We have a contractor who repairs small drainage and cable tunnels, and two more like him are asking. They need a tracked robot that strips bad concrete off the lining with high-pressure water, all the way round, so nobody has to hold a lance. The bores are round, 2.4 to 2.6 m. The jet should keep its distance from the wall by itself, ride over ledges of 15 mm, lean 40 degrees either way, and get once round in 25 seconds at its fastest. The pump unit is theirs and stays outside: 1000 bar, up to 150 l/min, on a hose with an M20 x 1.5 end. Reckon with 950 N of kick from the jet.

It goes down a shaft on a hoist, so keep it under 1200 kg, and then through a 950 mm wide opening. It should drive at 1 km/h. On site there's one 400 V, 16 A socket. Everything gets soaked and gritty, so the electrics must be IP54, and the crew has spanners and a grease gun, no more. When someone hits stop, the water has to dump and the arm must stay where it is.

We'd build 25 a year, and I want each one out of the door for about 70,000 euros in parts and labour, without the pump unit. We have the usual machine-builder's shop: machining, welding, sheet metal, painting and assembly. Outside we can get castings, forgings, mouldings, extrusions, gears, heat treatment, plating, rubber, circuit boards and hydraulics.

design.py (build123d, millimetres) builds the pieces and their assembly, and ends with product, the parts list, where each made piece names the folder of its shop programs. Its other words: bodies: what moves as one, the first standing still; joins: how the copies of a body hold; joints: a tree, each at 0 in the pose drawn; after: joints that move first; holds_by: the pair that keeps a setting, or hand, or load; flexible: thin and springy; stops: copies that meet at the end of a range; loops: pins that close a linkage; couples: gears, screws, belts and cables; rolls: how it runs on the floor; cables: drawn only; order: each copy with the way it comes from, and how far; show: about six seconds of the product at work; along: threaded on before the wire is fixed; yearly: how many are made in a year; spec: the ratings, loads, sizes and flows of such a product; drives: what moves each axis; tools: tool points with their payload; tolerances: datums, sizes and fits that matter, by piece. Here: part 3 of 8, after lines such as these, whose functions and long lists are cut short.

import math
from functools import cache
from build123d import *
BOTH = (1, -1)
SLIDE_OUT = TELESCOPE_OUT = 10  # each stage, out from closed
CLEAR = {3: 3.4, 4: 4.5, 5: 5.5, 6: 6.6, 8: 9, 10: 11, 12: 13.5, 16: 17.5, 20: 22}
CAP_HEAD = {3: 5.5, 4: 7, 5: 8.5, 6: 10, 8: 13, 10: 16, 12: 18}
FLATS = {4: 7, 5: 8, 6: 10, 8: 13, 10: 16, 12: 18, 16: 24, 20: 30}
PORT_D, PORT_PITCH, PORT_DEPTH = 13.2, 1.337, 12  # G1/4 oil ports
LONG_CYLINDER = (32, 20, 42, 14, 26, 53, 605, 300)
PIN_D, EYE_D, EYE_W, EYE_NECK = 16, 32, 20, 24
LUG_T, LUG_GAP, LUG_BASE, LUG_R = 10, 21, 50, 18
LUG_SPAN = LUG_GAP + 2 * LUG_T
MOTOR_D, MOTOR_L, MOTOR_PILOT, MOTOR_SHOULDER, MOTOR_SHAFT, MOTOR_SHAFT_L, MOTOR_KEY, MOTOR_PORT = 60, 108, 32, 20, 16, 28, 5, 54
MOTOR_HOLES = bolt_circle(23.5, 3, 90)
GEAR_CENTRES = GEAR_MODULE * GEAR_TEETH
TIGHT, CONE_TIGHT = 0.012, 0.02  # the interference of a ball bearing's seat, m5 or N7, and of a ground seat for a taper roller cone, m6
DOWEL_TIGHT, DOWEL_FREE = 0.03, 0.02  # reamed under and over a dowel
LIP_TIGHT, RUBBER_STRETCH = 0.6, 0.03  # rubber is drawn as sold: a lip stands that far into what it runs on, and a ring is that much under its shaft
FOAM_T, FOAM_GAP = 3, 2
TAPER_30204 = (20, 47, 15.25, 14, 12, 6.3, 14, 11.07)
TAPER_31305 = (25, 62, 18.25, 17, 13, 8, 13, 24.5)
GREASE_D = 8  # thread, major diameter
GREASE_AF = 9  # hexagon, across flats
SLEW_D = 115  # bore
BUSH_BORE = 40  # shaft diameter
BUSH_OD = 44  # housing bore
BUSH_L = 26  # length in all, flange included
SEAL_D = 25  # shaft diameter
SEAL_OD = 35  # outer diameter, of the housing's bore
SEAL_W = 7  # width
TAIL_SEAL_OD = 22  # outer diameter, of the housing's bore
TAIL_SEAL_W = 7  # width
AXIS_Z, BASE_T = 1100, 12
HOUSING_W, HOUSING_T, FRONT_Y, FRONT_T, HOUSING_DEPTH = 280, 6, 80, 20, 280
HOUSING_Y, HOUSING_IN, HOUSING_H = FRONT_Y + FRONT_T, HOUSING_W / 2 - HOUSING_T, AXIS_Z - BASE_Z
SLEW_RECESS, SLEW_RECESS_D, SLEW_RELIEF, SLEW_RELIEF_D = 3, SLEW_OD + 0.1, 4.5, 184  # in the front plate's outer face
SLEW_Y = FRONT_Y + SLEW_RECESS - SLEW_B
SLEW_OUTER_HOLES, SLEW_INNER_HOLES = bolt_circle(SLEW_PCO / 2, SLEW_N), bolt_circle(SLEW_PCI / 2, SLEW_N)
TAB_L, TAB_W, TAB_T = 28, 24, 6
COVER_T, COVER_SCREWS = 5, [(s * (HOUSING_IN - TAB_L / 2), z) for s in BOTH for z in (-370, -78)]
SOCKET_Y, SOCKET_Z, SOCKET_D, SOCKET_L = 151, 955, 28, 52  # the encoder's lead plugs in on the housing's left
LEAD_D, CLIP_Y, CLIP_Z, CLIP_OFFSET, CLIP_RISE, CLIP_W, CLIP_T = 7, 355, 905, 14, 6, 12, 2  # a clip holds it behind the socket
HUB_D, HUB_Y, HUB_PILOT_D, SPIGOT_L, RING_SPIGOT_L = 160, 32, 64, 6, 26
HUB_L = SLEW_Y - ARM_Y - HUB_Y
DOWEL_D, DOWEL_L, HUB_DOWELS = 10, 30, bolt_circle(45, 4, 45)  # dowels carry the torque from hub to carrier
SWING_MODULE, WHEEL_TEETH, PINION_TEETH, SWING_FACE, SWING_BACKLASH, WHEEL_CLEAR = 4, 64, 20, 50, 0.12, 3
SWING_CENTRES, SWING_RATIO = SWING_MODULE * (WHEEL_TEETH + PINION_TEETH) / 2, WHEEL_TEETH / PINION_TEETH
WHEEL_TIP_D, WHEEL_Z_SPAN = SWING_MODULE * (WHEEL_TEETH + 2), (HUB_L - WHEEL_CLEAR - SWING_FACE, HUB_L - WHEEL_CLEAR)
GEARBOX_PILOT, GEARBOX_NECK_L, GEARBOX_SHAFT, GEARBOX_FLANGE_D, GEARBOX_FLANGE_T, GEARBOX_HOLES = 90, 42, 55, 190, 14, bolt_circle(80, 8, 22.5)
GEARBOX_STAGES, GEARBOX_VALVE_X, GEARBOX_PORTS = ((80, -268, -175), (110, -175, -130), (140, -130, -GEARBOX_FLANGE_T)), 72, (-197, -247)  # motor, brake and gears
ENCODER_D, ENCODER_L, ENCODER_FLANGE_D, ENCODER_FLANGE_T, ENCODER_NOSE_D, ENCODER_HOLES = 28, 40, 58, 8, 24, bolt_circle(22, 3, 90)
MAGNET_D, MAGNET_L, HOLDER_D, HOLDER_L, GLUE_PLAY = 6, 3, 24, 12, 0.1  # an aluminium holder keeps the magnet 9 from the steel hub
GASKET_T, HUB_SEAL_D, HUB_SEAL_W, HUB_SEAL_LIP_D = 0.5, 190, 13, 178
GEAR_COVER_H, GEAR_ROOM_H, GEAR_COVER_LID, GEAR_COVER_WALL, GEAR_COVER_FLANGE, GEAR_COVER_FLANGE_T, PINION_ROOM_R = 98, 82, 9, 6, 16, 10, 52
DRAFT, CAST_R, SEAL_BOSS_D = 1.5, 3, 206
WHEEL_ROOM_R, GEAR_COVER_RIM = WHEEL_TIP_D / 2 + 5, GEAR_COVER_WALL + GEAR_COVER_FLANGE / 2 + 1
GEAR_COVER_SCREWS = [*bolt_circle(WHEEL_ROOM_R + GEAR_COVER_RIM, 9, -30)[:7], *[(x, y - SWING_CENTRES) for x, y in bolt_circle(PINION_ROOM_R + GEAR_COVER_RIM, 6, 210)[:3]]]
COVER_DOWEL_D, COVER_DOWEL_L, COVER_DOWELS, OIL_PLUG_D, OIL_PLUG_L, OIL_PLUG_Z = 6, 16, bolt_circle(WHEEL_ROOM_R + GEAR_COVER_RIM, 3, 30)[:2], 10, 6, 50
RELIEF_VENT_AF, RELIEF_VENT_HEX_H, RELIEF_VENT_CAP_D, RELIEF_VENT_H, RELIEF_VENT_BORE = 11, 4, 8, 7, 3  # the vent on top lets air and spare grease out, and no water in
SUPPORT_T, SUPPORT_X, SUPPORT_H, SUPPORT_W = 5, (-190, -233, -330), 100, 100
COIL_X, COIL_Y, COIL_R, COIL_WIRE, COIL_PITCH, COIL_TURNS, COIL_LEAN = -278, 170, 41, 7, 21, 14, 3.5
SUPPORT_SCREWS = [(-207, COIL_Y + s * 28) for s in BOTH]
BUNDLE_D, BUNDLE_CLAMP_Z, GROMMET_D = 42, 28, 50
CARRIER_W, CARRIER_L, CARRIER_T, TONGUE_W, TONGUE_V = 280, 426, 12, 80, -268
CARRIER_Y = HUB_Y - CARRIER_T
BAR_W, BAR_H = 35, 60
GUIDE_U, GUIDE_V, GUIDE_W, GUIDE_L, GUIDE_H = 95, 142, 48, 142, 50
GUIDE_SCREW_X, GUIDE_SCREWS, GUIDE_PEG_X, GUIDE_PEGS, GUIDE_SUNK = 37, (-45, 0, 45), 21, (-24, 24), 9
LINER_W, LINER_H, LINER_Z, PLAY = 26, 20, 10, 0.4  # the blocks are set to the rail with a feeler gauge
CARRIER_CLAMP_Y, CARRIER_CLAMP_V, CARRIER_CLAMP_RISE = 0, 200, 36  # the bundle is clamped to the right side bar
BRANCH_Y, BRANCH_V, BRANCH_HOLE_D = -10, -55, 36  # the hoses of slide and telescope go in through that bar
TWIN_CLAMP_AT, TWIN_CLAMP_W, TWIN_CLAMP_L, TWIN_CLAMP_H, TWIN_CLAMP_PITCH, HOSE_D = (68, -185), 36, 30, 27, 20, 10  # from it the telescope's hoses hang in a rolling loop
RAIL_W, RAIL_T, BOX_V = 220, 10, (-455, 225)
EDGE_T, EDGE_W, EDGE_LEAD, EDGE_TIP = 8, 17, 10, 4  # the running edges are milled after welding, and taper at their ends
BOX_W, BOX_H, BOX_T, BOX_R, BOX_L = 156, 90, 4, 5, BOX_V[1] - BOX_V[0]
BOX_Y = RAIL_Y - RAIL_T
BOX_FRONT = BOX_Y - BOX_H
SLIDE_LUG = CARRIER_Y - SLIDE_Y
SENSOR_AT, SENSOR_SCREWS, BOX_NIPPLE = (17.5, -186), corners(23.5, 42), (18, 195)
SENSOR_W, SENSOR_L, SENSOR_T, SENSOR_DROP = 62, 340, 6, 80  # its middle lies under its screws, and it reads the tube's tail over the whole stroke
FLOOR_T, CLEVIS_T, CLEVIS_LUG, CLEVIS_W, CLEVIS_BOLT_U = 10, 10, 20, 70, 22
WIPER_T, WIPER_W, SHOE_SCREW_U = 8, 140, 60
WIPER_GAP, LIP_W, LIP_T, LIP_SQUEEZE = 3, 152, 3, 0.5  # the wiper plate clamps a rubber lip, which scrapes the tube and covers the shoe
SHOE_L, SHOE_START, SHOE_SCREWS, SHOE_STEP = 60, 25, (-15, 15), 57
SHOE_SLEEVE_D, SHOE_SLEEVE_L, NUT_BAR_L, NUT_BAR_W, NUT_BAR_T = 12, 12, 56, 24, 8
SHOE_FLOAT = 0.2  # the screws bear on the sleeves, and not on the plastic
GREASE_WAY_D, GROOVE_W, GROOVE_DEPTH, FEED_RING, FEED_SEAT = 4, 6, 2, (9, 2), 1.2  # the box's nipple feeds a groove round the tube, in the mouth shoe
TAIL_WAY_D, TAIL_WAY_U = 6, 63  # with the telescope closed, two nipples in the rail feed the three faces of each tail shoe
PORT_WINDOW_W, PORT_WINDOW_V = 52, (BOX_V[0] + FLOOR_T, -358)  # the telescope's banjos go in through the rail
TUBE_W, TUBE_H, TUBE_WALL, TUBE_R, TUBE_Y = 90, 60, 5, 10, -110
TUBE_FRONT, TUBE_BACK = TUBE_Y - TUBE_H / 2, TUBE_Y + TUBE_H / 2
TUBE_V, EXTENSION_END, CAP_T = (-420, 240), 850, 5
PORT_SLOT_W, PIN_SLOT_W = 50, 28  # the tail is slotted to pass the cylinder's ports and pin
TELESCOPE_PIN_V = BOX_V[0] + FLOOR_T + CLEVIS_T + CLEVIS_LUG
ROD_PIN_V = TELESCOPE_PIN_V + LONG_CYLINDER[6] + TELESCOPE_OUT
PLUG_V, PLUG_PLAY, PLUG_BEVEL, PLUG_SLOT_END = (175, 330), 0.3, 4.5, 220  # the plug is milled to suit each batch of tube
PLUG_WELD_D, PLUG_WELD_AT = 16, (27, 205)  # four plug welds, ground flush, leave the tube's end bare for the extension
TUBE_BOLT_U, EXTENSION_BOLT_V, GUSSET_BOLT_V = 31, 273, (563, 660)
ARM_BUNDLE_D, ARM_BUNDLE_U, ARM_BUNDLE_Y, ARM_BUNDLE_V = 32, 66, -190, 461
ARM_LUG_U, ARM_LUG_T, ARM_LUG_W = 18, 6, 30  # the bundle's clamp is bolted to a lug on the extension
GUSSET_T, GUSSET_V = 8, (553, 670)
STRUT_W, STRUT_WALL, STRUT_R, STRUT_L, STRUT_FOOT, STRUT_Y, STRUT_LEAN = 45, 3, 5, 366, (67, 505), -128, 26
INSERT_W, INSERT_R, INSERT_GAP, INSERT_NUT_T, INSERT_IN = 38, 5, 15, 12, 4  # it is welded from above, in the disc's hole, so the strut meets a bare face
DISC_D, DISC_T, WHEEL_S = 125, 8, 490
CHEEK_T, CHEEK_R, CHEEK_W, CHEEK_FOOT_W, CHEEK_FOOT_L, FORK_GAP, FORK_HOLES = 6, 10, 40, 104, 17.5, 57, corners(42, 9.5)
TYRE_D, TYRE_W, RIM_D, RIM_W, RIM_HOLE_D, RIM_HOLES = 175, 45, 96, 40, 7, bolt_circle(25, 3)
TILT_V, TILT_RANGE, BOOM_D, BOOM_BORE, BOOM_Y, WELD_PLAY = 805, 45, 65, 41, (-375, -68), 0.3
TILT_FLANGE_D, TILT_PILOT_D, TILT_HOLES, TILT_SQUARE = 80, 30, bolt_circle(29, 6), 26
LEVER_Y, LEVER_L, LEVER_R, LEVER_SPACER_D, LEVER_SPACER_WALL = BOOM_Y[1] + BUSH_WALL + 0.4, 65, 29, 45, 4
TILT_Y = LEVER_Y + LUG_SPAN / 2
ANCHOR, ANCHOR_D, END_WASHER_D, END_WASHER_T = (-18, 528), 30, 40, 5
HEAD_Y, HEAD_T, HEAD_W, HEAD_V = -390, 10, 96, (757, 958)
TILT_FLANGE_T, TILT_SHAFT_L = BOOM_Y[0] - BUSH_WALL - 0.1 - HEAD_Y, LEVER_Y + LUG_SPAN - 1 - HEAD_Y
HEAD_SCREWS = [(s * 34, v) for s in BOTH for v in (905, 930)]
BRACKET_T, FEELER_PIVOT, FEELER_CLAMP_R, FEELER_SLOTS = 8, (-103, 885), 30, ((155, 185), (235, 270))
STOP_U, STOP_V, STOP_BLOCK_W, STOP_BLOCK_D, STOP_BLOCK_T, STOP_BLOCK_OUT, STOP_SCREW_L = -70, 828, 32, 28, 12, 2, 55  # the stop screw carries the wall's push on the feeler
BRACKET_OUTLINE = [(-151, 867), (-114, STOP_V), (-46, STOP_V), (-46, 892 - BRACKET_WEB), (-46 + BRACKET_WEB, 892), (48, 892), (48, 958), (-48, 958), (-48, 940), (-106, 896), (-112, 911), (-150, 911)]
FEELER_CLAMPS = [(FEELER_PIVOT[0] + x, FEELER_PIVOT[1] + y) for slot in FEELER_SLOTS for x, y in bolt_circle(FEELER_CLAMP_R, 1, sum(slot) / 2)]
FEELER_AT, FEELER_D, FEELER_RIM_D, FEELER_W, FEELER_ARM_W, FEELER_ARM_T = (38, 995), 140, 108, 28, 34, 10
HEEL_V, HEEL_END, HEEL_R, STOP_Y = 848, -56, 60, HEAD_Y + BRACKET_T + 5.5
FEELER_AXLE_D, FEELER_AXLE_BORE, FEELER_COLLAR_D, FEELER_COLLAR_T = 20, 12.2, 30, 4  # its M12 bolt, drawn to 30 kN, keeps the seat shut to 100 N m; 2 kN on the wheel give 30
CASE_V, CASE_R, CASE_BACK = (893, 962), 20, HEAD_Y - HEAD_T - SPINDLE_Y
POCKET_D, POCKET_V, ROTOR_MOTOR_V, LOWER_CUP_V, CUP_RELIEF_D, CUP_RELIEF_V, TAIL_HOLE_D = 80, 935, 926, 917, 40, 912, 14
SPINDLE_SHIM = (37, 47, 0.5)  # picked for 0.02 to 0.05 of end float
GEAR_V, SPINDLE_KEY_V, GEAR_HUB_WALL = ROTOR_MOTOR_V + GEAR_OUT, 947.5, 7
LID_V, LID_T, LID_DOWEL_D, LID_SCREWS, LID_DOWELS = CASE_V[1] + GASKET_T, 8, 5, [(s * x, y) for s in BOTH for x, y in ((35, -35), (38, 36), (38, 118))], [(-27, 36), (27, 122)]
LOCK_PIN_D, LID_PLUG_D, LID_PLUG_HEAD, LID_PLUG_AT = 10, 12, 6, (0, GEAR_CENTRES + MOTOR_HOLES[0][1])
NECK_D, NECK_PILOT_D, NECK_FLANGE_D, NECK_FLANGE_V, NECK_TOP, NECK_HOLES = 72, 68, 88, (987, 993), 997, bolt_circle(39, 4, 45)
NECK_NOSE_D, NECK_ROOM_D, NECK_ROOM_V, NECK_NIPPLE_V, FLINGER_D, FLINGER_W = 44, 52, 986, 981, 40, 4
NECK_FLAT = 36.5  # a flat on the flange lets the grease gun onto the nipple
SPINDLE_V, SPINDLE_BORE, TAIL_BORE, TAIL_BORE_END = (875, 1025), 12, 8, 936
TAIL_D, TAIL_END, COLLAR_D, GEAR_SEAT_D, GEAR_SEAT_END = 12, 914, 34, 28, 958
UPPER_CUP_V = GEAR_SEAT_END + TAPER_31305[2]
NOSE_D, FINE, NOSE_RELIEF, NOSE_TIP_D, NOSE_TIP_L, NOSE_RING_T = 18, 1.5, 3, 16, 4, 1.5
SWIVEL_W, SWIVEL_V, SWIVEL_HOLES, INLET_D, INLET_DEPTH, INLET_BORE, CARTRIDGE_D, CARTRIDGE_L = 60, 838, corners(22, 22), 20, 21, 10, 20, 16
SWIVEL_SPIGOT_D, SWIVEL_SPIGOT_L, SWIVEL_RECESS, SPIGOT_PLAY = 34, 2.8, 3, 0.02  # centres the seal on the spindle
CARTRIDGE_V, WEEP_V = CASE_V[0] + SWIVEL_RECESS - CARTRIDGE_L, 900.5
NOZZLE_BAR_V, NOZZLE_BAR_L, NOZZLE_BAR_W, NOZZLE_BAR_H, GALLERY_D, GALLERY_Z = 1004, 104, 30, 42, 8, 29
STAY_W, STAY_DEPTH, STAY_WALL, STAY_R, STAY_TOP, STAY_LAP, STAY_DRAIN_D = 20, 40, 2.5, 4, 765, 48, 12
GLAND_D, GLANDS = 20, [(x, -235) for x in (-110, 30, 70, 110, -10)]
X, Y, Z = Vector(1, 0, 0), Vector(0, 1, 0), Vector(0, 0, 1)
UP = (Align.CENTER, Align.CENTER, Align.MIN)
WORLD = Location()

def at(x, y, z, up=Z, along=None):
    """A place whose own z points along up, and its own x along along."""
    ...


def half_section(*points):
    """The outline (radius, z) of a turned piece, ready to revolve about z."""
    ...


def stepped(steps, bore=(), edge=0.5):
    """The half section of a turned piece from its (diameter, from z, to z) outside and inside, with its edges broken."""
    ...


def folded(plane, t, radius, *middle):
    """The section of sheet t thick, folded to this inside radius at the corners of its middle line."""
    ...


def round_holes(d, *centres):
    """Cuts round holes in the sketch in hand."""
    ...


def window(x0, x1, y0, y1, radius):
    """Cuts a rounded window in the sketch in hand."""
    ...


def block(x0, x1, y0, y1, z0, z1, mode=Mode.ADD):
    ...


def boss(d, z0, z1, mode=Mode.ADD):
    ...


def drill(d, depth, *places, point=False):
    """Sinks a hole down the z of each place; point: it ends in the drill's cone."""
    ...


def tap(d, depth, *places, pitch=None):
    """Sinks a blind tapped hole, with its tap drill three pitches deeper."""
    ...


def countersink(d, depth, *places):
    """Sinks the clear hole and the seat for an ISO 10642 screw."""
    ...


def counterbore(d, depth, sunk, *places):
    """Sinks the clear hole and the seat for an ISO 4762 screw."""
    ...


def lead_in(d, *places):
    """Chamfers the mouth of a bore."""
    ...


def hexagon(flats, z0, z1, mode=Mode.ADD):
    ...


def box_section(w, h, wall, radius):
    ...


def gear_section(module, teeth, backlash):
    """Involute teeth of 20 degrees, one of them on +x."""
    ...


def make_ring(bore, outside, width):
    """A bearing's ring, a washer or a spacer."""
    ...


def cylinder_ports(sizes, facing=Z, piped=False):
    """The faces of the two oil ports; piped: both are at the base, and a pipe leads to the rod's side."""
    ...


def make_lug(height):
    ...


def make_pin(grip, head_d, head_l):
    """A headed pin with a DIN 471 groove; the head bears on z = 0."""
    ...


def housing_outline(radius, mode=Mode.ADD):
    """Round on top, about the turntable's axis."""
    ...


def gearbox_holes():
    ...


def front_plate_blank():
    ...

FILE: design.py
def make_front_plate():
    """Its outer face, which the mill reaches once the housing is welded, lies on z = 0."""
    with BuildPart() as plate:
        add(front_plate_blank())
        drill(SLEW_RECESS_D, SLEW_RECESS, (0, 0))
        drill(SLEW_RELIEF_D, SLEW_RELIEF, (0, 0))
        lead_in(SLEW_RECESS_D, (0, 0))
        for d, holes in ((8, SLEW_OUTER_HOLES), (10, gearbox_holes()), (6, GEAR_COVER_SCREWS), (5, ENCODER_HOLES), (ENCODER_NOSE_D, [(0, 0)]), (COVER_DOWEL_D - DOWEL_TIGHT, COVER_DOWELS)):
            drill(d, FRONT_T, *holes)
    return plate.part


def make_housing_shell():
    with BuildPart() as shell:
        with BuildSketch():
            housing_outline(HOUSING_W / 2)
            housing_outline(HOUSING_IN, Mode.SUBTRACT)
        extrude(amount=HOUSING_DEPTH)
        drill(GLAND_D + 0.5, HOUSING_T, at(HOUSING_W / 2, SOCKET_Z - AXIS_Z, SOCKET_Y - HOUSING_Y, X))
        drill(6, HOUSING_T, at(HOUSING_W / 2, CLIP_Z - AXIS_Z, CLIP_Y - HOUSING_Y, X))
    return shell.part


def make_housing_gasket():
    """Open at the bottom, where the housing drains: it only shelters the sealed gearbox and encoder."""
    with BuildPart() as gasket:
        with BuildSketch():
            housing_outline(HOUSING_W / 2)
            housing_outline(HOUSING_IN, Mode.SUBTRACT)
        extrude(amount=FOAM_T)
    return gasket.part


def make_housing_cover():
    with BuildPart() as cover:
        with BuildSketch():
            housing_outline(HOUSING_W / 2)
            round_holes(CLEAR[6], *COVER_SCREWS)
        extrude(amount=COVER_T)
    return cover.part


def make_tab():
    with BuildPart() as tab:
        with BuildSketch():
            Rectangle(TAB_L, TAB_W)
            round_holes(6, (0, 0))
        extrude(amount=TAB_T)
    return tab.part


def hub_blank():
    start, end = WHEEL_Z_SPAN
    return stepped([(HUB_PILOT_D - 0.2, -SPIGOT_L, 0), (HUB_D, 0, start), (WHEEL_TIP_D, start, end), (HUB_D, end, HUB_L), (SLEW_D - 0.04, HUB_L, HUB_L + RING_SPIGOT_L)], edge=1)


def make_hub():
    """The swing's gear wheel, between carrier and slewing bearing; a tooth lies on +x."""
    with BuildPart() as hub:
        revolve(hub_blank(), Axis.Z)
        with BuildSketch(Plane.XY.offset(WHEEL_Z_SPAN[0])):
            Circle(WHEEL_TIP_D)
            add(gear_section(SWING_MODULE, WHEEL_TEETH, SWING_BACKLASH), mode=Mode.SUBTRACT)
        extrude(amount=SWING_FACE, mode=Mode.SUBTRACT)
        drill(HOLDER_D, HOLDER_L, (0, 0, HUB_L + RING_SPIGOT_L))
        drill(DOWEL_D - DOWEL_TIGHT, 20, *pattern(WORLD, HUB_DOWELS, 0, -Z), point=True)
        drill(CLEAR[8], HUB_L, *pattern(WORLD, SLEW_INNER_HOLES, HUB_L))
    return hub.part


def make_magnet_holder():
    with BuildPart() as holder:
        revolve(stepped([(HOLDER_D - GLUE_PLAY, 0, HOLDER_L)]), Axis.Z)
        drill(MAGNET_D + GLUE_PLAY, MAGNET_L, (0, 0, HOLDER_L))
    return holder.part


def gearbox_ports():
    return [at(GEARBOX_VALVE_X, 0, z, X, -Y) for z in GEARBOX_PORTS]


def make_gearbox():
    """Its flange bears on z = 0; the counterbalance valve sits on the motor's side."""
    with BuildPart() as case:
        revolve(stepped([*GEARBOX_STAGES, (GEARBOX_FLANGE_D, -GEARBOX_FLANGE_T, 0), (GEARBOX_PILOT - 0.05, 0, GEARBOX_NECK_L)], edge=1), Axis.Z)
        block(0, GEARBOX_VALVE_X, -20, 20, GEARBOX_PORTS[1] - 17, GEARBOX_PORTS[0] + 17)
        boss(GEARBOX_SHAFT + 0.1, -60.1, GEARBOX_NECK_L, Mode.SUBTRACT)
        boss(GEARBOX_SHAFT + 20.1, -60.1, -19.95, Mode.SUBTRACT)
        drill(CLEAR[10], GEARBOX_FLANGE_T, *GEARBOX_HOLES)
        drill(PORT_D, PORT_DEPTH, *gearbox_ports())
    return case.part


def make_gearbox_pinion():
    start = HOUSING_Y - SLEW_Y + WHEEL_CLEAR
    with BuildPart() as pinion:
        revolve(stepped([(GEARBOX_SHAFT + 20, -60, -20), (GEARBOX_SHAFT, -20, start + 2)]), Axis.Z)
        extrude(Pos(0, 0, start) * gear_section(SWING_MODULE, PINION_TEETH, SWING_BACKLASH), SWING_FACE, dir=Z)
    return pinion.part


def gear_room(more=0):
    """The outline round wheel and pinion at the cover's mouth, or so far outside it."""
    big, small = WHEEL_ROOM_R + more, PINION_ROOM_R + more
    down = (big - small) / SWING_CENTRES
    (x0, y0), (x1, y1) = [(r * math.sqrt(1 - down**2), y - r * down) for r, y in ((big, 0), (small, -SWING_CENTRES))]
    with BuildSketch() as outline:
        with BuildLine():
            ThreePointArc((x0, y0), (0, big), (-x0, y0))
            Line((-x0, y0), (-x1, y1))
            ThreePointArc((-x1, y1), (0, -SWING_CENTRES - small), (x1, y1))
            Line((x1, y1), (x0, y0))
        make_face()
    return outline.sketch


def gear_cover_ports():
    """The vent on top, the drain underneath, and the grease nipple on the right."""
    out = GEAR_COVER_WALL - (OIL_PLUG_Z - GREASE_AF / 2 - 1) * math.tan(math.radians(DRAFT))
    return [at(0, WHEEL_ROOM_R + out, OIL_PLUG_Z, Y), at(0, -SWING_CENTRES - PINION_ROOM_R - out, OIL_PLUG_Z, -Y), at(WHEEL_ROOM_R + out, 0, OIL_PLUG_Z, X)]


def gear_cover_shell(stock=0):
    """The casting; stock lies on the flange's face and round its rim."""
    top, lean = GEAR_ROOM_H + GEAR_COVER_LID, stock * math.tan(math.radians(DRAFT))
    level = lambda z: shell.edges().filter_by_position(Axis.Z, z - 0.01, z + 0.01)
    with BuildPart() as shell:
        extrude(gear_room(GEAR_COVER_WALL), top, dir=Z, taper=DRAFT)
        fillet(level(top), CAST_R + GEAR_COVER_WALL)
        extrude(Pos(0, 0, -stock) * gear_room(GEAR_COVER_WALL + GEAR_COVER_FLANGE + stock), GEAR_COVER_FLANGE_T + stock, dir=Z, taper=DRAFT if stock else 0)
        fillet(level(GEAR_COVER_FLANGE_T).filter_by(lambda edge: edge.distance_to(gear_room(GEAR_COVER_WALL)) < GEAR_COVER_FLANGE_T + 1), CAST_R)
        with Locations((0, 0, top)):
            Cone(SEAL_BOSS_D / 2 + 1, SEAL_BOSS_D / 2, GEAR_COVER_H - top, align=UP)
        fillet(level(top).filter_by(GeomType.CIRCLE).filter_by(lambda edge: abs(edge.radius - SEAL_BOSS_D / 2 - 1) < 0.01), CAST_R)
        extrude(Pos(0, 0, -stock) * gear_room(lean), GEAR_ROOM_H + stock, dir=Z, taper=DRAFT, mode=Mode.SUBTRACT)
        fillet(level(GEAR_ROOM_H).filter_by(lambda edge: edge.distance_to(gear_room(-GEAR_COVER_WALL).wire()) < math.hypot(GEAR_ROOM_H, GEAR_COVER_WALL)), CAST_R)
    return shell.part


def make_gear_cover():
    """Its flange lies on z = 0; the seal is pressed in from outside, against a lip."""
    *plugs, nipple = gear_cover_ports()
    with BuildPart() as cover:
        add(gear_cover_shell())
        drill(HUB_SEAL_D, HUB_SEAL_W, (0, 0, GEAR_COVER_H))
        boss(HUB_SEAL_LIP_D, GEAR_ROOM_H, GEAR_COVER_H, Mode.SUBTRACT)
        lead_in(HUB_SEAL_D, (0, 0, GEAR_COVER_H))
        drill(CLEAR[6], GEAR_COVER_FLANGE_T, *pattern(WORLD, GEAR_COVER_SCREWS, GEAR_COVER_FLANGE_T))
        drill(COVER_DOWEL_D + DOWEL_FREE, GEAR_COVER_FLANGE_T, *pattern(WORLD, COVER_DOWELS, GEAR_COVER_FLANGE_T))
        drill(OIL_PLUG_D, 2 * GEAR_COVER_WALL, *plugs)
        drill(GREASE_D, 2 * GEAR_COVER_WALL, nipple)
    return cover.part


def make_gear_cover_gasket():
    with BuildPart() as gasket:
        with BuildSketch():
            add(gear_room(GEAR_COVER_WALL + GEAR_COVER_FLANGE))
            add(gear_room(), mode=Mode.SUBTRACT)
            round_holes(CLEAR[6], *GEAR_COVER_SCREWS, *COVER_DOWELS)
        extrude(amount=GASKET_T)
    return gasket.part


def make_taper_plug(d, length):
    with BuildPart() as plug:  # DIN 906
        revolve(stepped([(d, -length, 0)]), Axis.Z)
        hexagon(d / 2, -0.6 * length, 0, Mode.SUBTRACT)
    return plug.part


def make_relief_vent():
    """Its taper thread points to -z; a sprung cap shuts its bore."""
    with BuildPart() as vent:
        revolve(stepped([(OIL_PLUG_D, -OIL_PLUG_L, 0), (RELIEF_VENT_CAP_D, 0, RELIEF_VENT_H)]), Axis.Z)
        hexagon(RELIEF_VENT_AF, 0, RELIEF_VENT_HEX_H)
        boss(RELIEF_VENT_BORE, -OIL_PLUG_L, RELIEF_VENT_HEX_H, Mode.SUBTRACT)
    return vent.part


def make_encoder():
    """Its flange bears on z = 0, and its nose looks through the front plate at the magnet."""
    with BuildPart() as encoder:
        revolve(stepped([(12, -ENCODER_L - 10, -ENCODER_L), (ENCODER_D, -ENCODER_L, -ENCODER_FLANGE_T), (ENCODER_FLANGE_D, -ENCODER_FLANGE_T, 0), (ENCODER_NOSE_D - 0.1, 0, FRONT_T - SLEW_RECESS)], edge=1), Axis.Z)
        drill(CLEAR[5], ENCODER_FLANGE_T, *ENCODER_HOLES)
    return encoder.part


def make_socket():
    with BuildPart() as socket:
        revolve(stepped([(GLAND_D, -12, 0), (SOCKET_D - 6, 0, 22), (SOCKET_D, 22, SOCKET_L)], edge=1), Axis.Z)
        hexagon(SOCKET_D - 1, 0, 6)
    return socket.part


def make_hose_support():
    foot, post, tip = SUPPORT_X
    low, high = SUPPORT_T / 2, SUPPORT_H - SUPPORT_T / 2
    with BuildPart() as support:
        extrude(folded(Plane.XZ, SUPPORT_T, SUPPORT_T, (foot, low), (post, low), (post, high), (tip, high)), SUPPORT_W / 2, both=True)
        drill(GROMMET_D, SUPPORT_T, (COIL_X, 0, SUPPORT_H))
        drill(CLEAR[8], SUPPORT_T, *[(x, y - COIL_Y, SUPPORT_T) for x, y in SUPPORT_SCREWS], at(post + low, 0, BUNDLE_CLAMP_Z, X))
    return support.part


def make_hose_coil():
    with BuildPart() as coil:
        with BuildLine():
            path = Helix(COIL_PITCH, COIL_TURNS * COIL_PITCH, COIL_R)
        with BuildSketch(Plane(path @ 0, z_dir=path % 0)):
            Circle(COIL_WIRE / 2)
        sweep(path=path, is_frenet=True)
    return coil.part


def make_bundle_clamp(d, rise):
    """Its boss stands on z = 0."""
    with BuildPart() as clamp:
        hexagon(13, 0, rise - d / 2)
        with Locations(at(0, 0, rise, X)):
            Cylinder(d / 2 + 5, 22)
            Box(d + 32, 8, 22)
            Cylinder(d / 2 + 0.2, 22, mode=Mode.SUBTRACT)
        drill(8, 13, at(0, 0, 0, -Z))
    return clamp.part


def make_lead_clip(d, rise, offset):
    """Its tab lies on z = 0, and the lead runs along y."""
    with BuildPart() as clip:
        with Locations(at(offset, 0, rise, Y)):
            Cylinder(rise, CLIP_W)
        block(-CLIP_W / 2, offset, -CLIP_W / 2, CLIP_W / 2, 0, CLIP_T)
        with Locations(at(offset, 0, rise, Y)):
            Cylinder(d / 2 + 0.1, CLIP_W, mode=Mode.SUBTRACT)
        drill(CLEAR[6], CLIP_T, (0, 0, CLIP_T))
    return clip.part


def make_twin_clamp():
    """It stands on z = 0, and the hoses run along y."""
    with BuildPart() as clamp:
        Box(TWIN_CLAMP_W, TWIN_CLAMP_L, TWIN_CLAMP_H, align=UP)
        fillet(clamp.edges().filter_by(Axis.Z), 3)
        drill(HOSE_D + 0.1, TWIN_CLAMP_L, *[at(s * TWIN_CLAMP_PITCH / 2, TWIN_CLAMP_L / 2, TWIN_CLAMP_H / 2, Y) for s in BOTH])
        drill(CLEAR[6], TWIN_CLAMP_H, (0, 0, TWIN_CLAMP_H))
    return clamp.part


# ---------------------------------------------------------------- Arm


def make_carrier():
    with BuildPart() as carrier:
        with BuildSketch():
            Rectangle(CARRIER_W, CARRIER_L)
            RectangleRounded(TONGUE_W, -TONGUE_V, 10, align=(Align.CENTER, Align.MAX))
            Circle(HUB_PILOT_D / 2, mode=Mode.SUBTRACT)
            round_holes(CLEAR[8], *SLEW_INNER_HOLES)
            round_holes(DOWEL_D + DOWEL_FREE, *HUB_DOWELS)
            round_holes(6, TWIN_CLAMP_AT)
        extrude(amount=CARRIER_T)
    return carrier.part


def side_bar_holes():
    x = GUIDE_U + GUIDE_SCREW_X - (CARRIER_W - BAR_W) / 2
    return [(x, s * GUIDE_V + v, BAR_H) for s in BOTH for v in GUIDE_SCREWS]


def branch_mouths():
    return [at(s * BAR_W / 2, BRANCH_V, CARRIER_Y - BRANCH_Y, X * s) for s in BOTH]


def make_side_bar():
    with BuildPart() as bar:
        Box(BAR_W, CARRIER_L, BAR_H, align=UP)
        tap(8, 18, *side_bar_holes())
        drill(CLEAR[8], BAR_W, at(BAR_W / 2, CARRIER_CLAMP_V, CARRIER_Y - CARRIER_CLAMP_Y, X))
        drill(BRANCH_HOLE_D, BAR_W, branch_mouths()[0])
        lead_in(BRANCH_HOLE_D, *branch_mouths())
    return bar.part


def make_guide_block():
    with BuildPart() as guide:
        block(0, GUIDE_W, -GUIDE_L / 2, GUIDE_L / 2, 0, GUIDE_H)
        block(0, LINER_W, -GUIDE_L / 2, GUIDE_L / 2, LINER_Z, LINER_Z + LINER_H, Mode.SUBTRACT)
        counterbore(8, GUIDE_H, GUIDE_SUNK, *[(GUIDE_SCREW_X, v, GUIDE_H) for v in GUIDE_SCREWS])
        drill(5, GUIDE_H - LINER_Z - LINER_H, *[(GUIDE_PEG_X, v, GUIDE_H) for v in GUIDE_PEGS])
    return guide.part


def make_guide_liner():
    lip = (LINER_H - EDGE_T) / 2 - PLAY / 2
    with BuildPart() as liner:
        block(0, LINER_W, -GUIDE_L / 2, GUIDE_L / 2, 0.02, LINER_H - 0.02)
        block(0, RAIL_W / 2 - GUIDE_U + PLAY, -GUIDE_L / 2, GUIDE_L / 2, lip, LINER_H - lip, Mode.SUBTRACT)
        drill(5.1, LINER_H, *[(GUIDE_PEG_X, v, LINER_H) for v in GUIDE_PEGS])
    return liner.part


def make_slide_lug():
    return make_lug(SLIDE_LUG)


def make_clevis_lug():
    return make_lug(CLEVIS_LUG)


def mouth_screws():
    return [(s * SHOE_SCREW_U, BOX_V[1] - SHOE_L / 2 + v) for s in BOTH for v in SHOE_SCREWS]

def telescope_ports():
    """In the cylinder's coordinates: they look at the rail."""
    return cylinder_ports(LONG_CYLINDER, -Y, piped=True)


def rail_nipples():
    return [(s * TAIL_WAY_U, TUBE_V[0] + SHOE_L / 2 - TELESCOPE_OUT) for s in BOTH]


def rail_blank(width):
    with BuildPart() as blank:
        with BuildSketch():
            with Locations((0, BOX_V[0])):
                Rectangle(width, BOX_L, align=(Align.CENTER, Align.MIN))
            round_holes(CLEAR[8], *mouth_screws())
            round_holes(GREASE_D, *rail_nipples())
            window(-PORT_WINDOW_W / 2, PORT_WINDOW_W / 2, *PORT_WINDOW_V, 10)
        extrude(amount=RAIL_T)
    return blank.part


def make_rail():
    with BuildPart() as rail:
        add(rail_blank(RAIL_W - 2 * EDGE_W))
        with BuildSketch(Plane.YZ.offset(RAIL_W / 2 - EDGE_W), Plane.YZ.offset(-RAIL_W / 2)):
            half = [(BOX_V[0], EDGE_TIP / 2), (BOX_V[0] + EDGE_LEAD, EDGE_T / 2), (BOX_V[1] - EDGE_LEAD, EDGE_T / 2), (BOX_V[1], EDGE_TIP / 2)]
            Polygon(*[(v, RAIL_T / 2 - t) for v, t in half], *[(v, RAIL_T / 2 + t) for v, t in half[::-1]], align=None)
        extrude(amount=EDGE_W)
    return rail.part


def make_box():
    """Its front lies on z = 0, and its sides stand toward the rail."""
    side, mid = (BOX_W - BOX_T) / 2, BOX_T / 2
    with BuildPart() as box:
        extrude(folded(Plane.XZ.offset(-BOX_V[1]), BOX_T, BOX_R, (-side, -BOX_H), (-side, -mid), (side, -mid), (side, -BOX_H)), BOX_L)
        drill(CLEAR[6], BOX_T, *[(SENSOR_AT[0] + u, SENSOR_AT[1] + v) for u, v in SENSOR_SCREWS])
        drill(GREASE_D, BOX_T, BOX_NIPPLE)
    return box.part


def make_stroke_sensor():
    with BuildPart() as sensor:
        with BuildSketch():
            with Locations((0, -SENSOR_DROP)):
                RectangleRounded(SENSOR_W, SENSOR_L, 6)
            round_holes(6, *SENSOR_SCREWS)
        extrude(amount=-SENSOR_T)
    return sensor.part


def box_inside(play=0):
    """The room in the box, about the tube's axis: half its width, its front and its back."""
    return BOX_W / 2 - BOX_T - play, BOX_FRONT + BOX_T - TUBE_Y + play, BOX_Y - TUBE_Y - play


def make_box_floor():
    side, front, back = box_inside()
    with BuildPart() as floor:
        with BuildSketch() as outline:
            Polygon((-side, front), (side, front), (side, back), (-side, back), align=None)
            chamfer(outline.vertices().group_by(Axis.Y)[0], BOX_R + 1)  # the corners drain
            round_holes(CLEAR[10], (-CLEVIS_BOLT_U, 0), (CLEVIS_BOLT_U, 0))
        extrude(amount=FLOOR_T)
    return floor.part


def make_clevis_base():
    with BuildPart() as base:
        with BuildSketch():
            RectangleRounded(CLEVIS_W, LUG_SPAN + 12, 5)
            round_holes(10, (-CLEVIS_BOLT_U, 0), (CLEVIS_BOLT_U, 0))
        extrude(amount=CLEVIS_T)
    return base.part


def mouth_plate(width, gap, t):
    """Lies on the box's mouth, with this gap round the tube."""
    _, front, back = box_inside()
    with BuildPart() as plate:
        with BuildSketch():
            with Locations((0, (front + back) / 2)):
                RectangleRounded(width, back - front + 2 * BOX_T, 4)
            RectangleRounded(TUBE_W + 2 * gap, TUBE_H + 2 * gap, TUBE_R + gap, mode=Mode.SUBTRACT)
            round_holes(CLEAR[6], (-SHOE_SCREW_U, 0), (SHOE_SCREW_U, 0))
        extrude(amount=t)
    return plate.part


def make_wiper():
    return mouth_plate(WIPER_W, WIPER_GAP, WIPER_T)


def make_wiper_lip():
    return mouth_plate(LIP_W, -LIP_TIGHT, LIP_T)


def shoe_opening(play):
    """Width, height and corner radius of the opening for the tube, or so much outside it."""
    return TUBE_W + 2 * play, TUBE_H + 2 * play, TUBE_R - 2 + play


def shoe_bore(play):
    with BuildSketch() as bore:
        RectangleRounded(*shoe_opening(play))
    return bore.sketch


def feed_hole():
    """On the mouth shoe's front, under the box's nipple."""
    return at(BOX_NIPPLE[0], box_inside(PLAY)[1], BOX_NIPPLE[1] - BOX_V[1] + SHOE_L / 2, -Y)


def make_mouth_shoe():
    """A collar between tube and box, about the tube's axis."""
    (side, front, _), back = box_inside(PLAY), box_inside()[2]
    with BuildPart() as shoe:
        block(-side, side, front, back, -SHOE_L / 2, SHOE_L / 2)
        chamfer(shoe.edges().filter_by(Axis.Z).group_by(Axis.Y)[0], BOX_R)
        extrude(shoe_bore(PLAY), SHOE_L / 2, both=True, mode=Mode.SUBTRACT)
        extrude(shoe_bore(PLAY + GROOVE_DEPTH), GROOVE_W / 2, both=True, mode=Mode.SUBTRACT)
        drill(GREASE_WAY_D, -front - TUBE_H / 2, feed_hole())
        drill(FEED_RING[0] + 2 * FEED_RING[1], FEED_SEAT, feed_hole())
        tap(8, 22, *[at(s * SHOE_SCREW_U, back, v, Y) for s in BOTH for v in SHOE_SCREWS])
        tap(6, 18, *[(s * SHOE_SCREW_U, 0, SHOE_L / 2) for s in BOTH])
    return shoe.part


def make_tail_shoe():
    """Half of a guide between tube and box, on the +x side of the tube's axis."""
    side, front, back = box_inside(PLAY)
    with BuildPart() as shoe:
        with BuildSketch():
            Polygon((SHOE_START, front), (side - BOX_R, front), (side, front + BOX_R), (side, back), (SHOE_START, back), align=None)
            add(shoe_bore(0), mode=Mode.SUBTRACT)
        extrude(amount=SHOE_L / 2, both=True)
        with BuildSketch() as relief:  # clears the stroke sensor
            with Locations((SHOE_STEP, box_inside()[1] + SENSOR_T + 0.5)):
                RectangleRounded(TUBE_W, TUBE_H, TUBE_R - 2, align=(Align.MAX, Align.MAX))
        extrude(relief.sketch, SHOE_L, both=True, mode=Mode.SUBTRACT)
        for d, floor in ((SHOE_SLEEVE_D, 0), (CAP_HEAD[8] + 1, SHOE_SLEEVE_L - SHOE_FLOAT)):
            drill(d, side - TUBE_W / 2 - floor, *[at(side, 0, v, X) for v in SHOE_SCREWS])
        drill(TAIL_WAY_D, back - front, at(TAIL_WAY_U, back, 0, Y))
        drill(GREASE_WAY_D, side - TAIL_WAY_U, at(side, 0, 0, X))
    return shoe.part


def arm_tube(start, end):
    extrude(Pos(0, 0, start) * box_section(TUBE_W, TUBE_H, TUBE_WALL, TUBE_R), end - start)


def tail_slots():
    """The back and the front one: the side of the tube, the width, and the middle of the round end."""
    return [(1, PORT_SLOT_W, TELESCOPE_PIN_V + telescope_ports()[0].position.X + TELESCOPE_OUT), (-1, PIN_SLOT_W, TELESCOPE_PIN_V + TELESCOPE_OUT)]


def make_inner_tube():
    with BuildPart() as tube:
        arm_tube(*TUBE_V)
        drill(CLEAR[8], TUBE_W, *[at(TUBE_W / 2, 0, TUBE_V[0] + SHOE_L / 2 + v, X) for v in SHOE_SCREWS])
        drill(PIN_D + 0.5, TUBE_H, at(0, TUBE_H / 2, ROD_PIN_V, Y))
        drill(PLUG_WELD_D, TUBE_H, *[at(s * PLUG_WELD_AT[0], TUBE_H / 2, PLUG_WELD_AT[1], Y) for s in BOTH])
        for s, width, end in tail_slots():
            with BuildSketch(at(0, 0, TUBE_V[0], Y * s, Z)):
                SlotCenterToCenter(2 * (end - TUBE_V[0]), width)
            extrude(amount=TUBE_H, mode=Mode.SUBTRACT)
    return tube.part


def make_nut_bar():
    with BuildPart() as bar:
        with BuildSketch():
            Rectangle(NUT_BAR_L, NUT_BAR_W)
            round_holes(8, *[(v, 0) for v in SHOE_SCREWS])
        extrude(amount=NUT_BAR_T)
    return bar.part


def make_plug():
    w, h = TUBE_W - 2 * TUBE_WALL - PLUG_PLAY, TUBE_H - 2 * TUBE_WALL - PLUG_PLAY
    with BuildPart() as plug:
        block(-w / 2, w / 2, -h / 2, h / 2, *PLUG_V)
        chamfer(plug.edges().filter_by(Axis.Z), PLUG_BEVEL)
        block(-w, w, -LUG_GAP / 2, LUG_GAP / 2, PLUG_V[0], PLUG_SLOT_END, Mode.SUBTRACT)
        drill(PIN_D - DOWEL_TIGHT, h, at(0, h / 2, ROD_PIN_V, Y))
        drill(10, h, *[at(s * TUBE_BOLT_U, h / 2, EXTENSION_BOLT_V, Y) for s in BOTH])
    return plug.part


def make_extension():
    with BuildPart() as tube:
        arm_tube(TUBE_V[1], EXTENSION_END)
        drill(CLEAR[10], TUBE_H, *[at(s * TUBE_BOLT_U, TUBE_H / 2, EXTENSION_BOLT_V, Y) for s in BOTH])
        drill(CLEAR[8], TUBE_H, *[at(s * TUBE_BOLT_U, TUBE_H / 2, v, Y) for s in BOTH for v in GUSSET_BOLT_V])
        drill(BOOM_D + WELD_PLAY, TUBE_H, at(0, TUBE_H / 2, TILT_V, Y))
        drill(ANCHOR_D + WELD_PLAY, TUBE_H, at(ANCHOR[0], TUBE_H / 2, ANCHOR[1], Y))
    return tube.part


def make_extension_cap():
    with BuildPart() as cap:
        with BuildSketch():
            RectangleRounded(TUBE_W - 4, TUBE_H - 4, TUBE_R - 2)
        extrude(amount=CAP_T)
    return cap.part


def make_arm_lug():
    """The clamp's screw lies on z; the foot stands toward +x."""
    with BuildPart() as lug:
        with BuildSketch():
            Rectangle(TUBE_FRONT - ARM_BUNDLE_Y, ARM_LUG_W, align=(Align.MIN, Align.CENTER))
            Circle(ARM_LUG_W / 2)
            round_holes(CLEAR[8], (0, 0))
        extrude(amount=ARM_LUG_T)
    return lug.part


def make_gusset():
    lean = math.radians(STRUT_LEAN)
    edge = [(STRUT_FOOT[0] + (v - STRUT_FOOT[1]) * math.tan(lean) - STRUT_W / 2 / math.cos(lean), v) for v in GUSSET_V]
    with BuildPart() as gusset:
        with BuildSketch():
            Polygon(*edge, *[(-u, v) for u, v in edge[::-1]], align=None)
            round_holes(CLEAR[8], *[(s * TUBE_BOLT_U, v) for s in BOTH for v in GUSSET_BOLT_V])
        extrude(amount=GUSSET_T)
    return gusset.part


def make_strut():
    with BuildPart() as strut:
        extrude(box_section(STRUT_W, STRUT_W, STRUT_WALL, STRUT_R), STRUT_L)
    return strut.part


def square_plate(width, radius, t, hole):
    with BuildPart() as plate:
        with BuildSketch():
            RectangleRounded(width, width, radius)
            round_holes(hole, (0, 0))
        extrude(amount=t)
    return plate.part


def make_strut_cap():
    return square_plate(STRUT_W - 2, STRUT_R - 1, CAP_T, CLEAR[12])


def make_insert_nut():
    return square_plate(INSERT_W - 2, INSERT_R, INSERT_NUT_T, 12)


def make_insert():
    with BuildPart() as insert:
        extrude(box_section(INSERT_W, INSERT_W, STRUT_WALL, INSERT_R), STRUT_L + INSERT_IN - INSERT_GAP - INSERT_NUT_T)
    return insert.part


def make_fork_disc():
    with BuildPart() as disc:
        with BuildSketch():
            Circle(DISC_D / 2)
            RectangleRounded(INSERT_W + WELD_PLAY, INSERT_W + WELD_PLAY, INSERT_R, mode=Mode.SUBTRACT)
            round_holes(CLEAR[8], *FORK_HOLES)
        extrude(amount=DISC_T)
    return disc.part


def make_fork_cheek():
    """The cheek on the +y side; its foot lies on z = 0 and points under the wheel."""
    middle, axle = (FORK_GAP + CHEEK_T) / 2, WHEEL_S - STRUT_L - DISC_T
    with BuildPart() as cheek:
        extrude(folded(Plane.YZ, CHEEK_T, CHEEK_R, (0.5, CHEEK_T / 2), (middle, CHEEK_T / 2), (middle, axle)), CHEEK_W / 2, both=True)
        with BuildSketch():
            with Locations((0, 0.5)):
                RectangleRounded(CHEEK_FOOT_W, CHEEK_FOOT_L, 4, align=(Align.CENTER, Align.MIN))
        extrude(amount=CHEEK_T)
        with Locations(at(0, middle, axle, Y)):
            Cylinder(CHEEK_W / 2, CHEEK_T)
            Cylinder(6.25, CHEEK_T, mode=Mode.SUBTRACT)
        drill(CLEAR[8], CHEEK_T, *[(x, y, CHEEK_T) for x, y in FORK_HOLES if y > 0])
    return cheek.part


def make_tyre(outside, inside, width, ribs=()):
    with BuildPart() as tyre:
        with BuildSketch(Plane.XZ) as section:
            with Locations((inside / 2, 0)):
                Rectangle((outside - inside) / 2, width, align=(Align.MIN, Align.CENTER))
            inner, outer = section.vertices().group_by(Axis.X)
            fillet(outer, min(0.45 * width, 0.33 * (outside - inside)))
            fillet(section.vertices().group_by(Axis.X)[0], 0.03 * (outside - inside))
            for z in ribs:
                with Locations((outside / 2, z)):
                    Rectangle(6, 1.6, mode=Mode.SUBTRACT)
        revolve(axis=Axis.Z)
    return tyre.part


def make_wheel_rim():
    r, w, hub = RIM_D / 2, RIM_W / 2, FORK_GAP / 2 - 1
    half = [(8.55, hub), (16, hub), (17, 9), (31, 9), (34, w - 5), (37, w - 5), (38, 11), (r - 7, 11), (r - 5, w), (r, w)]
    with BuildPart() as rim:
        revolve(half_section(*half, *[(x, -z) for x, z in half[::-1]]), Axis.Z)
        drill(RIM_HOLE_D, RIM_W, *pattern(WORLD, RIM_HOLES, w))
    return rim.part


# ---------------------------------------------------------------- Tilt and rotor head


def make_boom():
    length, seat = BOOM_Y[1] - BOOM_Y[0], BUSH_L
    with BuildPart() as boom:
        revolve(stepped([(BOOM_D, 0, length)], [(BUSH_OD, 0, seat), (BOOM_BORE, seat, length - seat), (BUSH_OD, length - seat, length)], 1), Axis.Z)
    return boom.part


def tilt_shaft_blank():
    return stepped([(TILT_PILOT_D - 0.2, -SPIGOT_L, 0), (TILT_FLANGE_D, 0, TILT_FLANGE_T), (BUSH_BORE - 0.04, TILT_FLANGE_T, TILT_SHAFT_L)])


def make_tilt_shaft():
    """Its flange bears on the head plate at z = 0."""
    with BuildPart() as shaft:
        revolve(tilt_shaft_blank(), Axis.Z)
        with BuildSketch(Plane.XY.offset(LEVER_Y - HEAD_Y)):
            Circle(BUSH_BORE)
            Rectangle(TILT_SQUARE, TILT_SQUARE, mode=Mode.SUBTRACT)
        extrude(amount=LUG_SPAN, mode=Mode.SUBTRACT)
        drill(8, TILT_FLANGE_T, *pattern(WORLD, TILT_HOLES, TILT_FLANGE_T))
        tap(12, 24, (0, 0, TILT_SHAFT_L))
    return shaft.part


def make_tilt_lever():
    with BuildPart() as lever:
        with BuildSketch():
            Circle(LEVER_R)
            Polygon((-6, LEVER_R - 1), (-LEVER_L, LUG_R), (-LEVER_L, -LUG_R), (-6, 1 - LEVER_R), align=None)
            with Locations((-LEVER_L, 0)):
                Circle(LUG_R)
            Rectangle(TILT_SQUARE + 0.4, TILT_SQUARE + 0.4, mode=Mode.SUBTRACT)
            round_holes(PIN_D, (-LEVER_L, 0))
        extrude(amount=LUG_T)
    return lever.part


def make_lever_spacer():
    return plain_tube(LEVER_SPACER_D, LEVER_SPACER_WALL, LUG_GAP)


def make_tilt_anchor():
    """A post through both walls of the extension, which ends in the pin for the tilt cylinder."""
    return make_pin(LUG_GAP, ANCHOR_D, TILT_Y - LUG_GAP / 2 - TUBE_FRONT + 1)


def make_end_washer():
    return make_ring(13, END_WASHER_D, END_WASHER_T)


def make_head_plate():
    with BuildPart() as plate:
        with BuildSketch():
            with Locations((0, HEAD_V[0])):
                RectangleRounded(HEAD_W, HEAD_V[1] - HEAD_V[0], 6, align=(Align.CENTER, Align.MIN))
            with Locations((0, STAY_TOP - STAY_LAP)):  # a tongue for the hose's stay
                RectangleRounded(STAY_W + 8, 2 * STAY_LAP, 6, align=(Align.CENTER, Align.MIN))
            round_holes(CLEAR[8], *HEAD_SCREWS)
            with Locations((0, TILT_V)):
                Circle(TILT_PILOT_D / 2, mode=Mode.SUBTRACT)
                round_holes(CLEAR[8], *TILT_HOLES)
        extrude(amount=HEAD_T)
    return plate.part


def make_feeler_bracket():
    with BuildPart() as bracket:
        with BuildSketch() as outline:
            Polygon(*BRACKET_OUTLINE, align=None)
            fillet(outline.vertices(), 3)
            round_holes(CLEAR[8], FEELER_PIVOT)
            for start, end in FEELER_SLOTS:
                SlotArc(CenterArc(FEELER_PIVOT, FEELER_CLAMP_R, start, end - start, mode=Mode.PRIVATE), CLEAR[8], mode=Mode.SUBTRACT)
        extrude(amount=BRACKET_T)
        countersink(8, BRACKET_T, *pattern(WORLD, HEAD_SCREWS, 0, -Z))
    return bracket.part


def make_stop_block():
    """The stop screw stands on z; the bracket's edge lies on its top, toward -y."""
    with BuildPart() as stop:
        with BuildSketch():
            with Locations((0, HEAD_Y - STOP_BLOCK_OUT - STOP_Y)):
                RectangleRounded(STOP_BLOCK_W, STOP_BLOCK_D, 2, align=(Align.CENTER, Align.MIN))
            round_holes(10, (0, 0))
        extrude(amount=STOP_BLOCK_T)
    return stop.part


def make_feeler_arm():
    (u, v), rise = FEELER_PIVOT, (FEELER_AT[1] - FEELER_PIVOT[1]) / (FEELER_AT[0] - FEELER_PIVOT[0])
    with BuildPart() as feeler:
        with BuildSketch() as outline:
            for end in (FEELER_AT, *FEELER_CLAMPS):
                SlotCenterPoint(((u + end[0]) / 2, (v + end[1]) / 2), end, FEELER_ARM_W)
            Polygon((u, v), (u, HEEL_V), (HEEL_END, HEEL_V), (HEEL_END, v + rise * (HEEL_END - u)), align=None)
            fillet(outline.vertices().filter_by_position(Axis.X, HEEL_END - 1, HEEL_END + 1).sort_by(Axis.Y)[-1], HEEL_R)
            round_holes(8, FEELER_PIVOT, *FEELER_CLAMPS)
            round_holes(12, FEELER_AT)
        extrude(amount=FEELER_ARM_T)
    return feeler.part


def make_feeler_axle():
    """A sleeve that its bolt clamps to the arm, at z = 0; the wheel runs on it, under its collar."""
    journal, end = FEELER_W + 2, FEELER_W + 2 + FEELER_COLLAR_T
    with BuildPart() as axle:
        revolve(stepped([(FEELER_AXLE_D - 0.05, 0, journal), (FEELER_COLLAR_D, journal, end)], [(FEELER_AXLE_BORE, 0, end)], 0.3), Axis.Z)
    return axle.part


def make_feeler_centre():
    with BuildPart() as centre:
        Cylinder(FEELER_RIM_D / 2, FEELER_W - 3)
        for side in BOTH:
            with BuildSketch(Plane.XY.offset(side * 3)):
                Circle(FEELER_RIM_D / 2 - 7)
                Circle(18, mode=Mode.SUBTRACT)
                with PolarLocations(0, 3, angular_range=180):
                    Rectangle(FEELER_RIM_D, 7, mode=Mode.SUBTRACT)
            extrude(amount=side * FEELER_W, mode=Mode.SUBTRACT)
        Cylinder(17, FEELER_W)
        Cylinder(FEELER_AXLE_D / 2 + 0.05, FEELER_W, mode=Mode.SUBTRACT)
    return centre.part


def case_outline():
    with BuildSketch() as outline:
        with Locations((0, -HEAD_W / 2)):
            Rectangle(HEAD_W, HEAD_W / 2 + CASE_BACK, align=(Align.CENTER, Align.MIN))
        fillet(outline.vertices().group_by(Axis.Y)[0], CASE_R)
    return outline.sketch


def rotor_motor_holes():
    return [(x, GEAR_CENTRES + y) for x, y in MOTOR_HOLES]


def make_gear_case():
    low, top = CASE_V
    with BuildPart() as case:
        extrude(Pos(0, 0, low) * case_outline(), top - low)
        drill(POCKET_D, top - POCKET_V, (0, 0, top), (0, GEAR_CENTRES, top))
        for d, v in ((TAPER_30204[1] + 0.02, LOWER_CUP_V - SPINDLE_SHIM[2]), (CUP_RELIEF_D, CUP_RELIEF_V), (TAIL_SEAL_OD, CUP_RELIEF_V - TAIL_SEAL_W), (TAIL_HOLE_D, low)):
            boss(d, v, top, Mode.SUBTRACT)
        boss(SWIVEL_SPIGOT_D, low, low + SWIVEL_RECESS, Mode.SUBTRACT)
        lead_in(TAPER_30204[1] + 0.02, (0, 0, POCKET_V))
        lead_in(TAIL_SEAL_OD, (0, 0, CUP_RELIEF_V))
        lead_in(SWIVEL_SPIGOT_D, at(0, 0, low, -Z))
        with Locations((0, GEAR_CENTRES)):
            boss(MOTOR_PILOT, low, top, Mode.SUBTRACT)
            boss(MOTOR_D + 2, low, ROTOR_MOTOR_V, Mode.SUBTRACT)
        countersink(6, POCKET_V - ROTOR_MOTOR_V, *pattern(WORLD, rotor_motor_holes(), POCKET_V))
        tap(6, 14, *pattern(WORLD, LID_SCREWS, top))
        drill(LID_DOWEL_D - DOWEL_TIGHT, 9, *pattern(WORLD, LID_DOWELS, top), point=True)
        tap(8, 17, *pattern(WORLD, SWIVEL_HOLES, low, -Z))
        tap(8, 19, *[at(u, CASE_BACK, v, Y) for u, v in HEAD_SCREWS])
        drill(5, HEAD_W / 2, at(HEAD_W / 2, 0, WEEP_V, X))
    return case.part


def make_case_gasket():
    with BuildPart() as gasket:
        with BuildSketch():
            add(case_outline())
            round_holes(POCKET_D, (0, 0), (0, GEAR_CENTRES))
            round_holes(CLEAR[6], *LID_SCREWS)
            round_holes(LID_DOWEL_D + 0.5, *LID_DOWELS)
        extrude(amount=GASKET_T)
    return gasket.part


def make_case_lid():
    with BuildPart() as lid:
        with BuildSketch():
            add(case_outline())
            Circle(NECK_PILOT_D / 2, mode=Mode.SUBTRACT)
            round_holes(CLEAR[6], *LID_SCREWS)
            round_holes(LID_DOWEL_D + DOWEL_FREE, *LID_DOWELS)
            round_holes(LID_PLUG_D, LID_PLUG_AT)
        extrude(amount=LID_T)
    return lid.part


def make_lid_plug():
    with BuildPart() as plug:
        boss(LID_PLUG_D, -LID_T, 0)
        hexagon(FLATS[8], 0, LID_PLUG_HEAD)
    return plug.part


def neck_section():
    (under, flange), seal = NECK_FLANGE_V, NECK_TOP - SEAL_W
    return stepped([(NECK_PILOT_D - 0.1, LID_V, LID_V + LID_T), (NECK_D, LID_V + LID_T, under), (NECK_FLANGE_D, under, flange), (NECK_NOSE_D, flange, NECK_TOP)],
                   [(TAPER_31305[1] + 0.02, LID_V, UPPER_CUP_V), (NECK_ROOM_D, UPPER_CUP_V, NECK_ROOM_V), (SEAL_OD - 5, NECK_ROOM_V, seal), (SEAL_OD, seal, NECK_TOP)])


def neck_nipple():
    """Grease goes in over the thrust bearing, and through it to the gears."""
    return at(-NECK_D / 2, 0, NECK_NIPPLE_V, -X)


def make_neck():
    with BuildPart() as neck:
        revolve(neck_section(), Axis.Z)
        drill(5, NECK_FLANGE_V[1] - NECK_FLANGE_V[0], *pattern(WORLD, NECK_HOLES, NECK_FLANGE_V[1]))
        block(-NECK_FLANGE_D, -NECK_FLAT, -NECK_D / 2, NECK_D / 2, *NECK_FLANGE_V, Mode.SUBTRACT)
        drill(GREASE_D, NECK_D / 4, neck_nipple())
    return neck.part


def make_flinger():
    """Turns with the spindle; its lip runs on the neck's end, at z = 0."""
    r, rim = SEAL_D / 2 * (1 - RUBBER_STRETCH), FLINGER_D / 2
    with BuildPart() as flinger:
        revolve(half_section((r, 1), (r + 2, 1), (rim - 2.2, -LIP_TIGHT), (rim - 1.2, -LIP_TIGHT), (rim - 1.2, 0.3), (r + 3, 2.5), (rim - 0.8, 2.5), (rim - 0.8, 0.8), (rim, 0.8), (rim, FLINGER_W), (r, FLINGER_W)), Axis.Z)
    return flinger.part


def spindle_seats():
    """What is ground: (diameter, from, to)."""
    return [(TAIL_D, SPINDLE_V[0], TAIL_END), (TAPER_30204[0] + CONE_TIGHT, TAIL_END, LOWER_CUP_V + TAPER_30204[2]), (GEAR_SEAT_D, GEAR_V, GEAR_SEAT_END),
            (TAPER_31305[0] + CONE_TIGHT, GEAR_SEAT_END, NOZZLE_BAR_V - NOSE_RELIEF)]
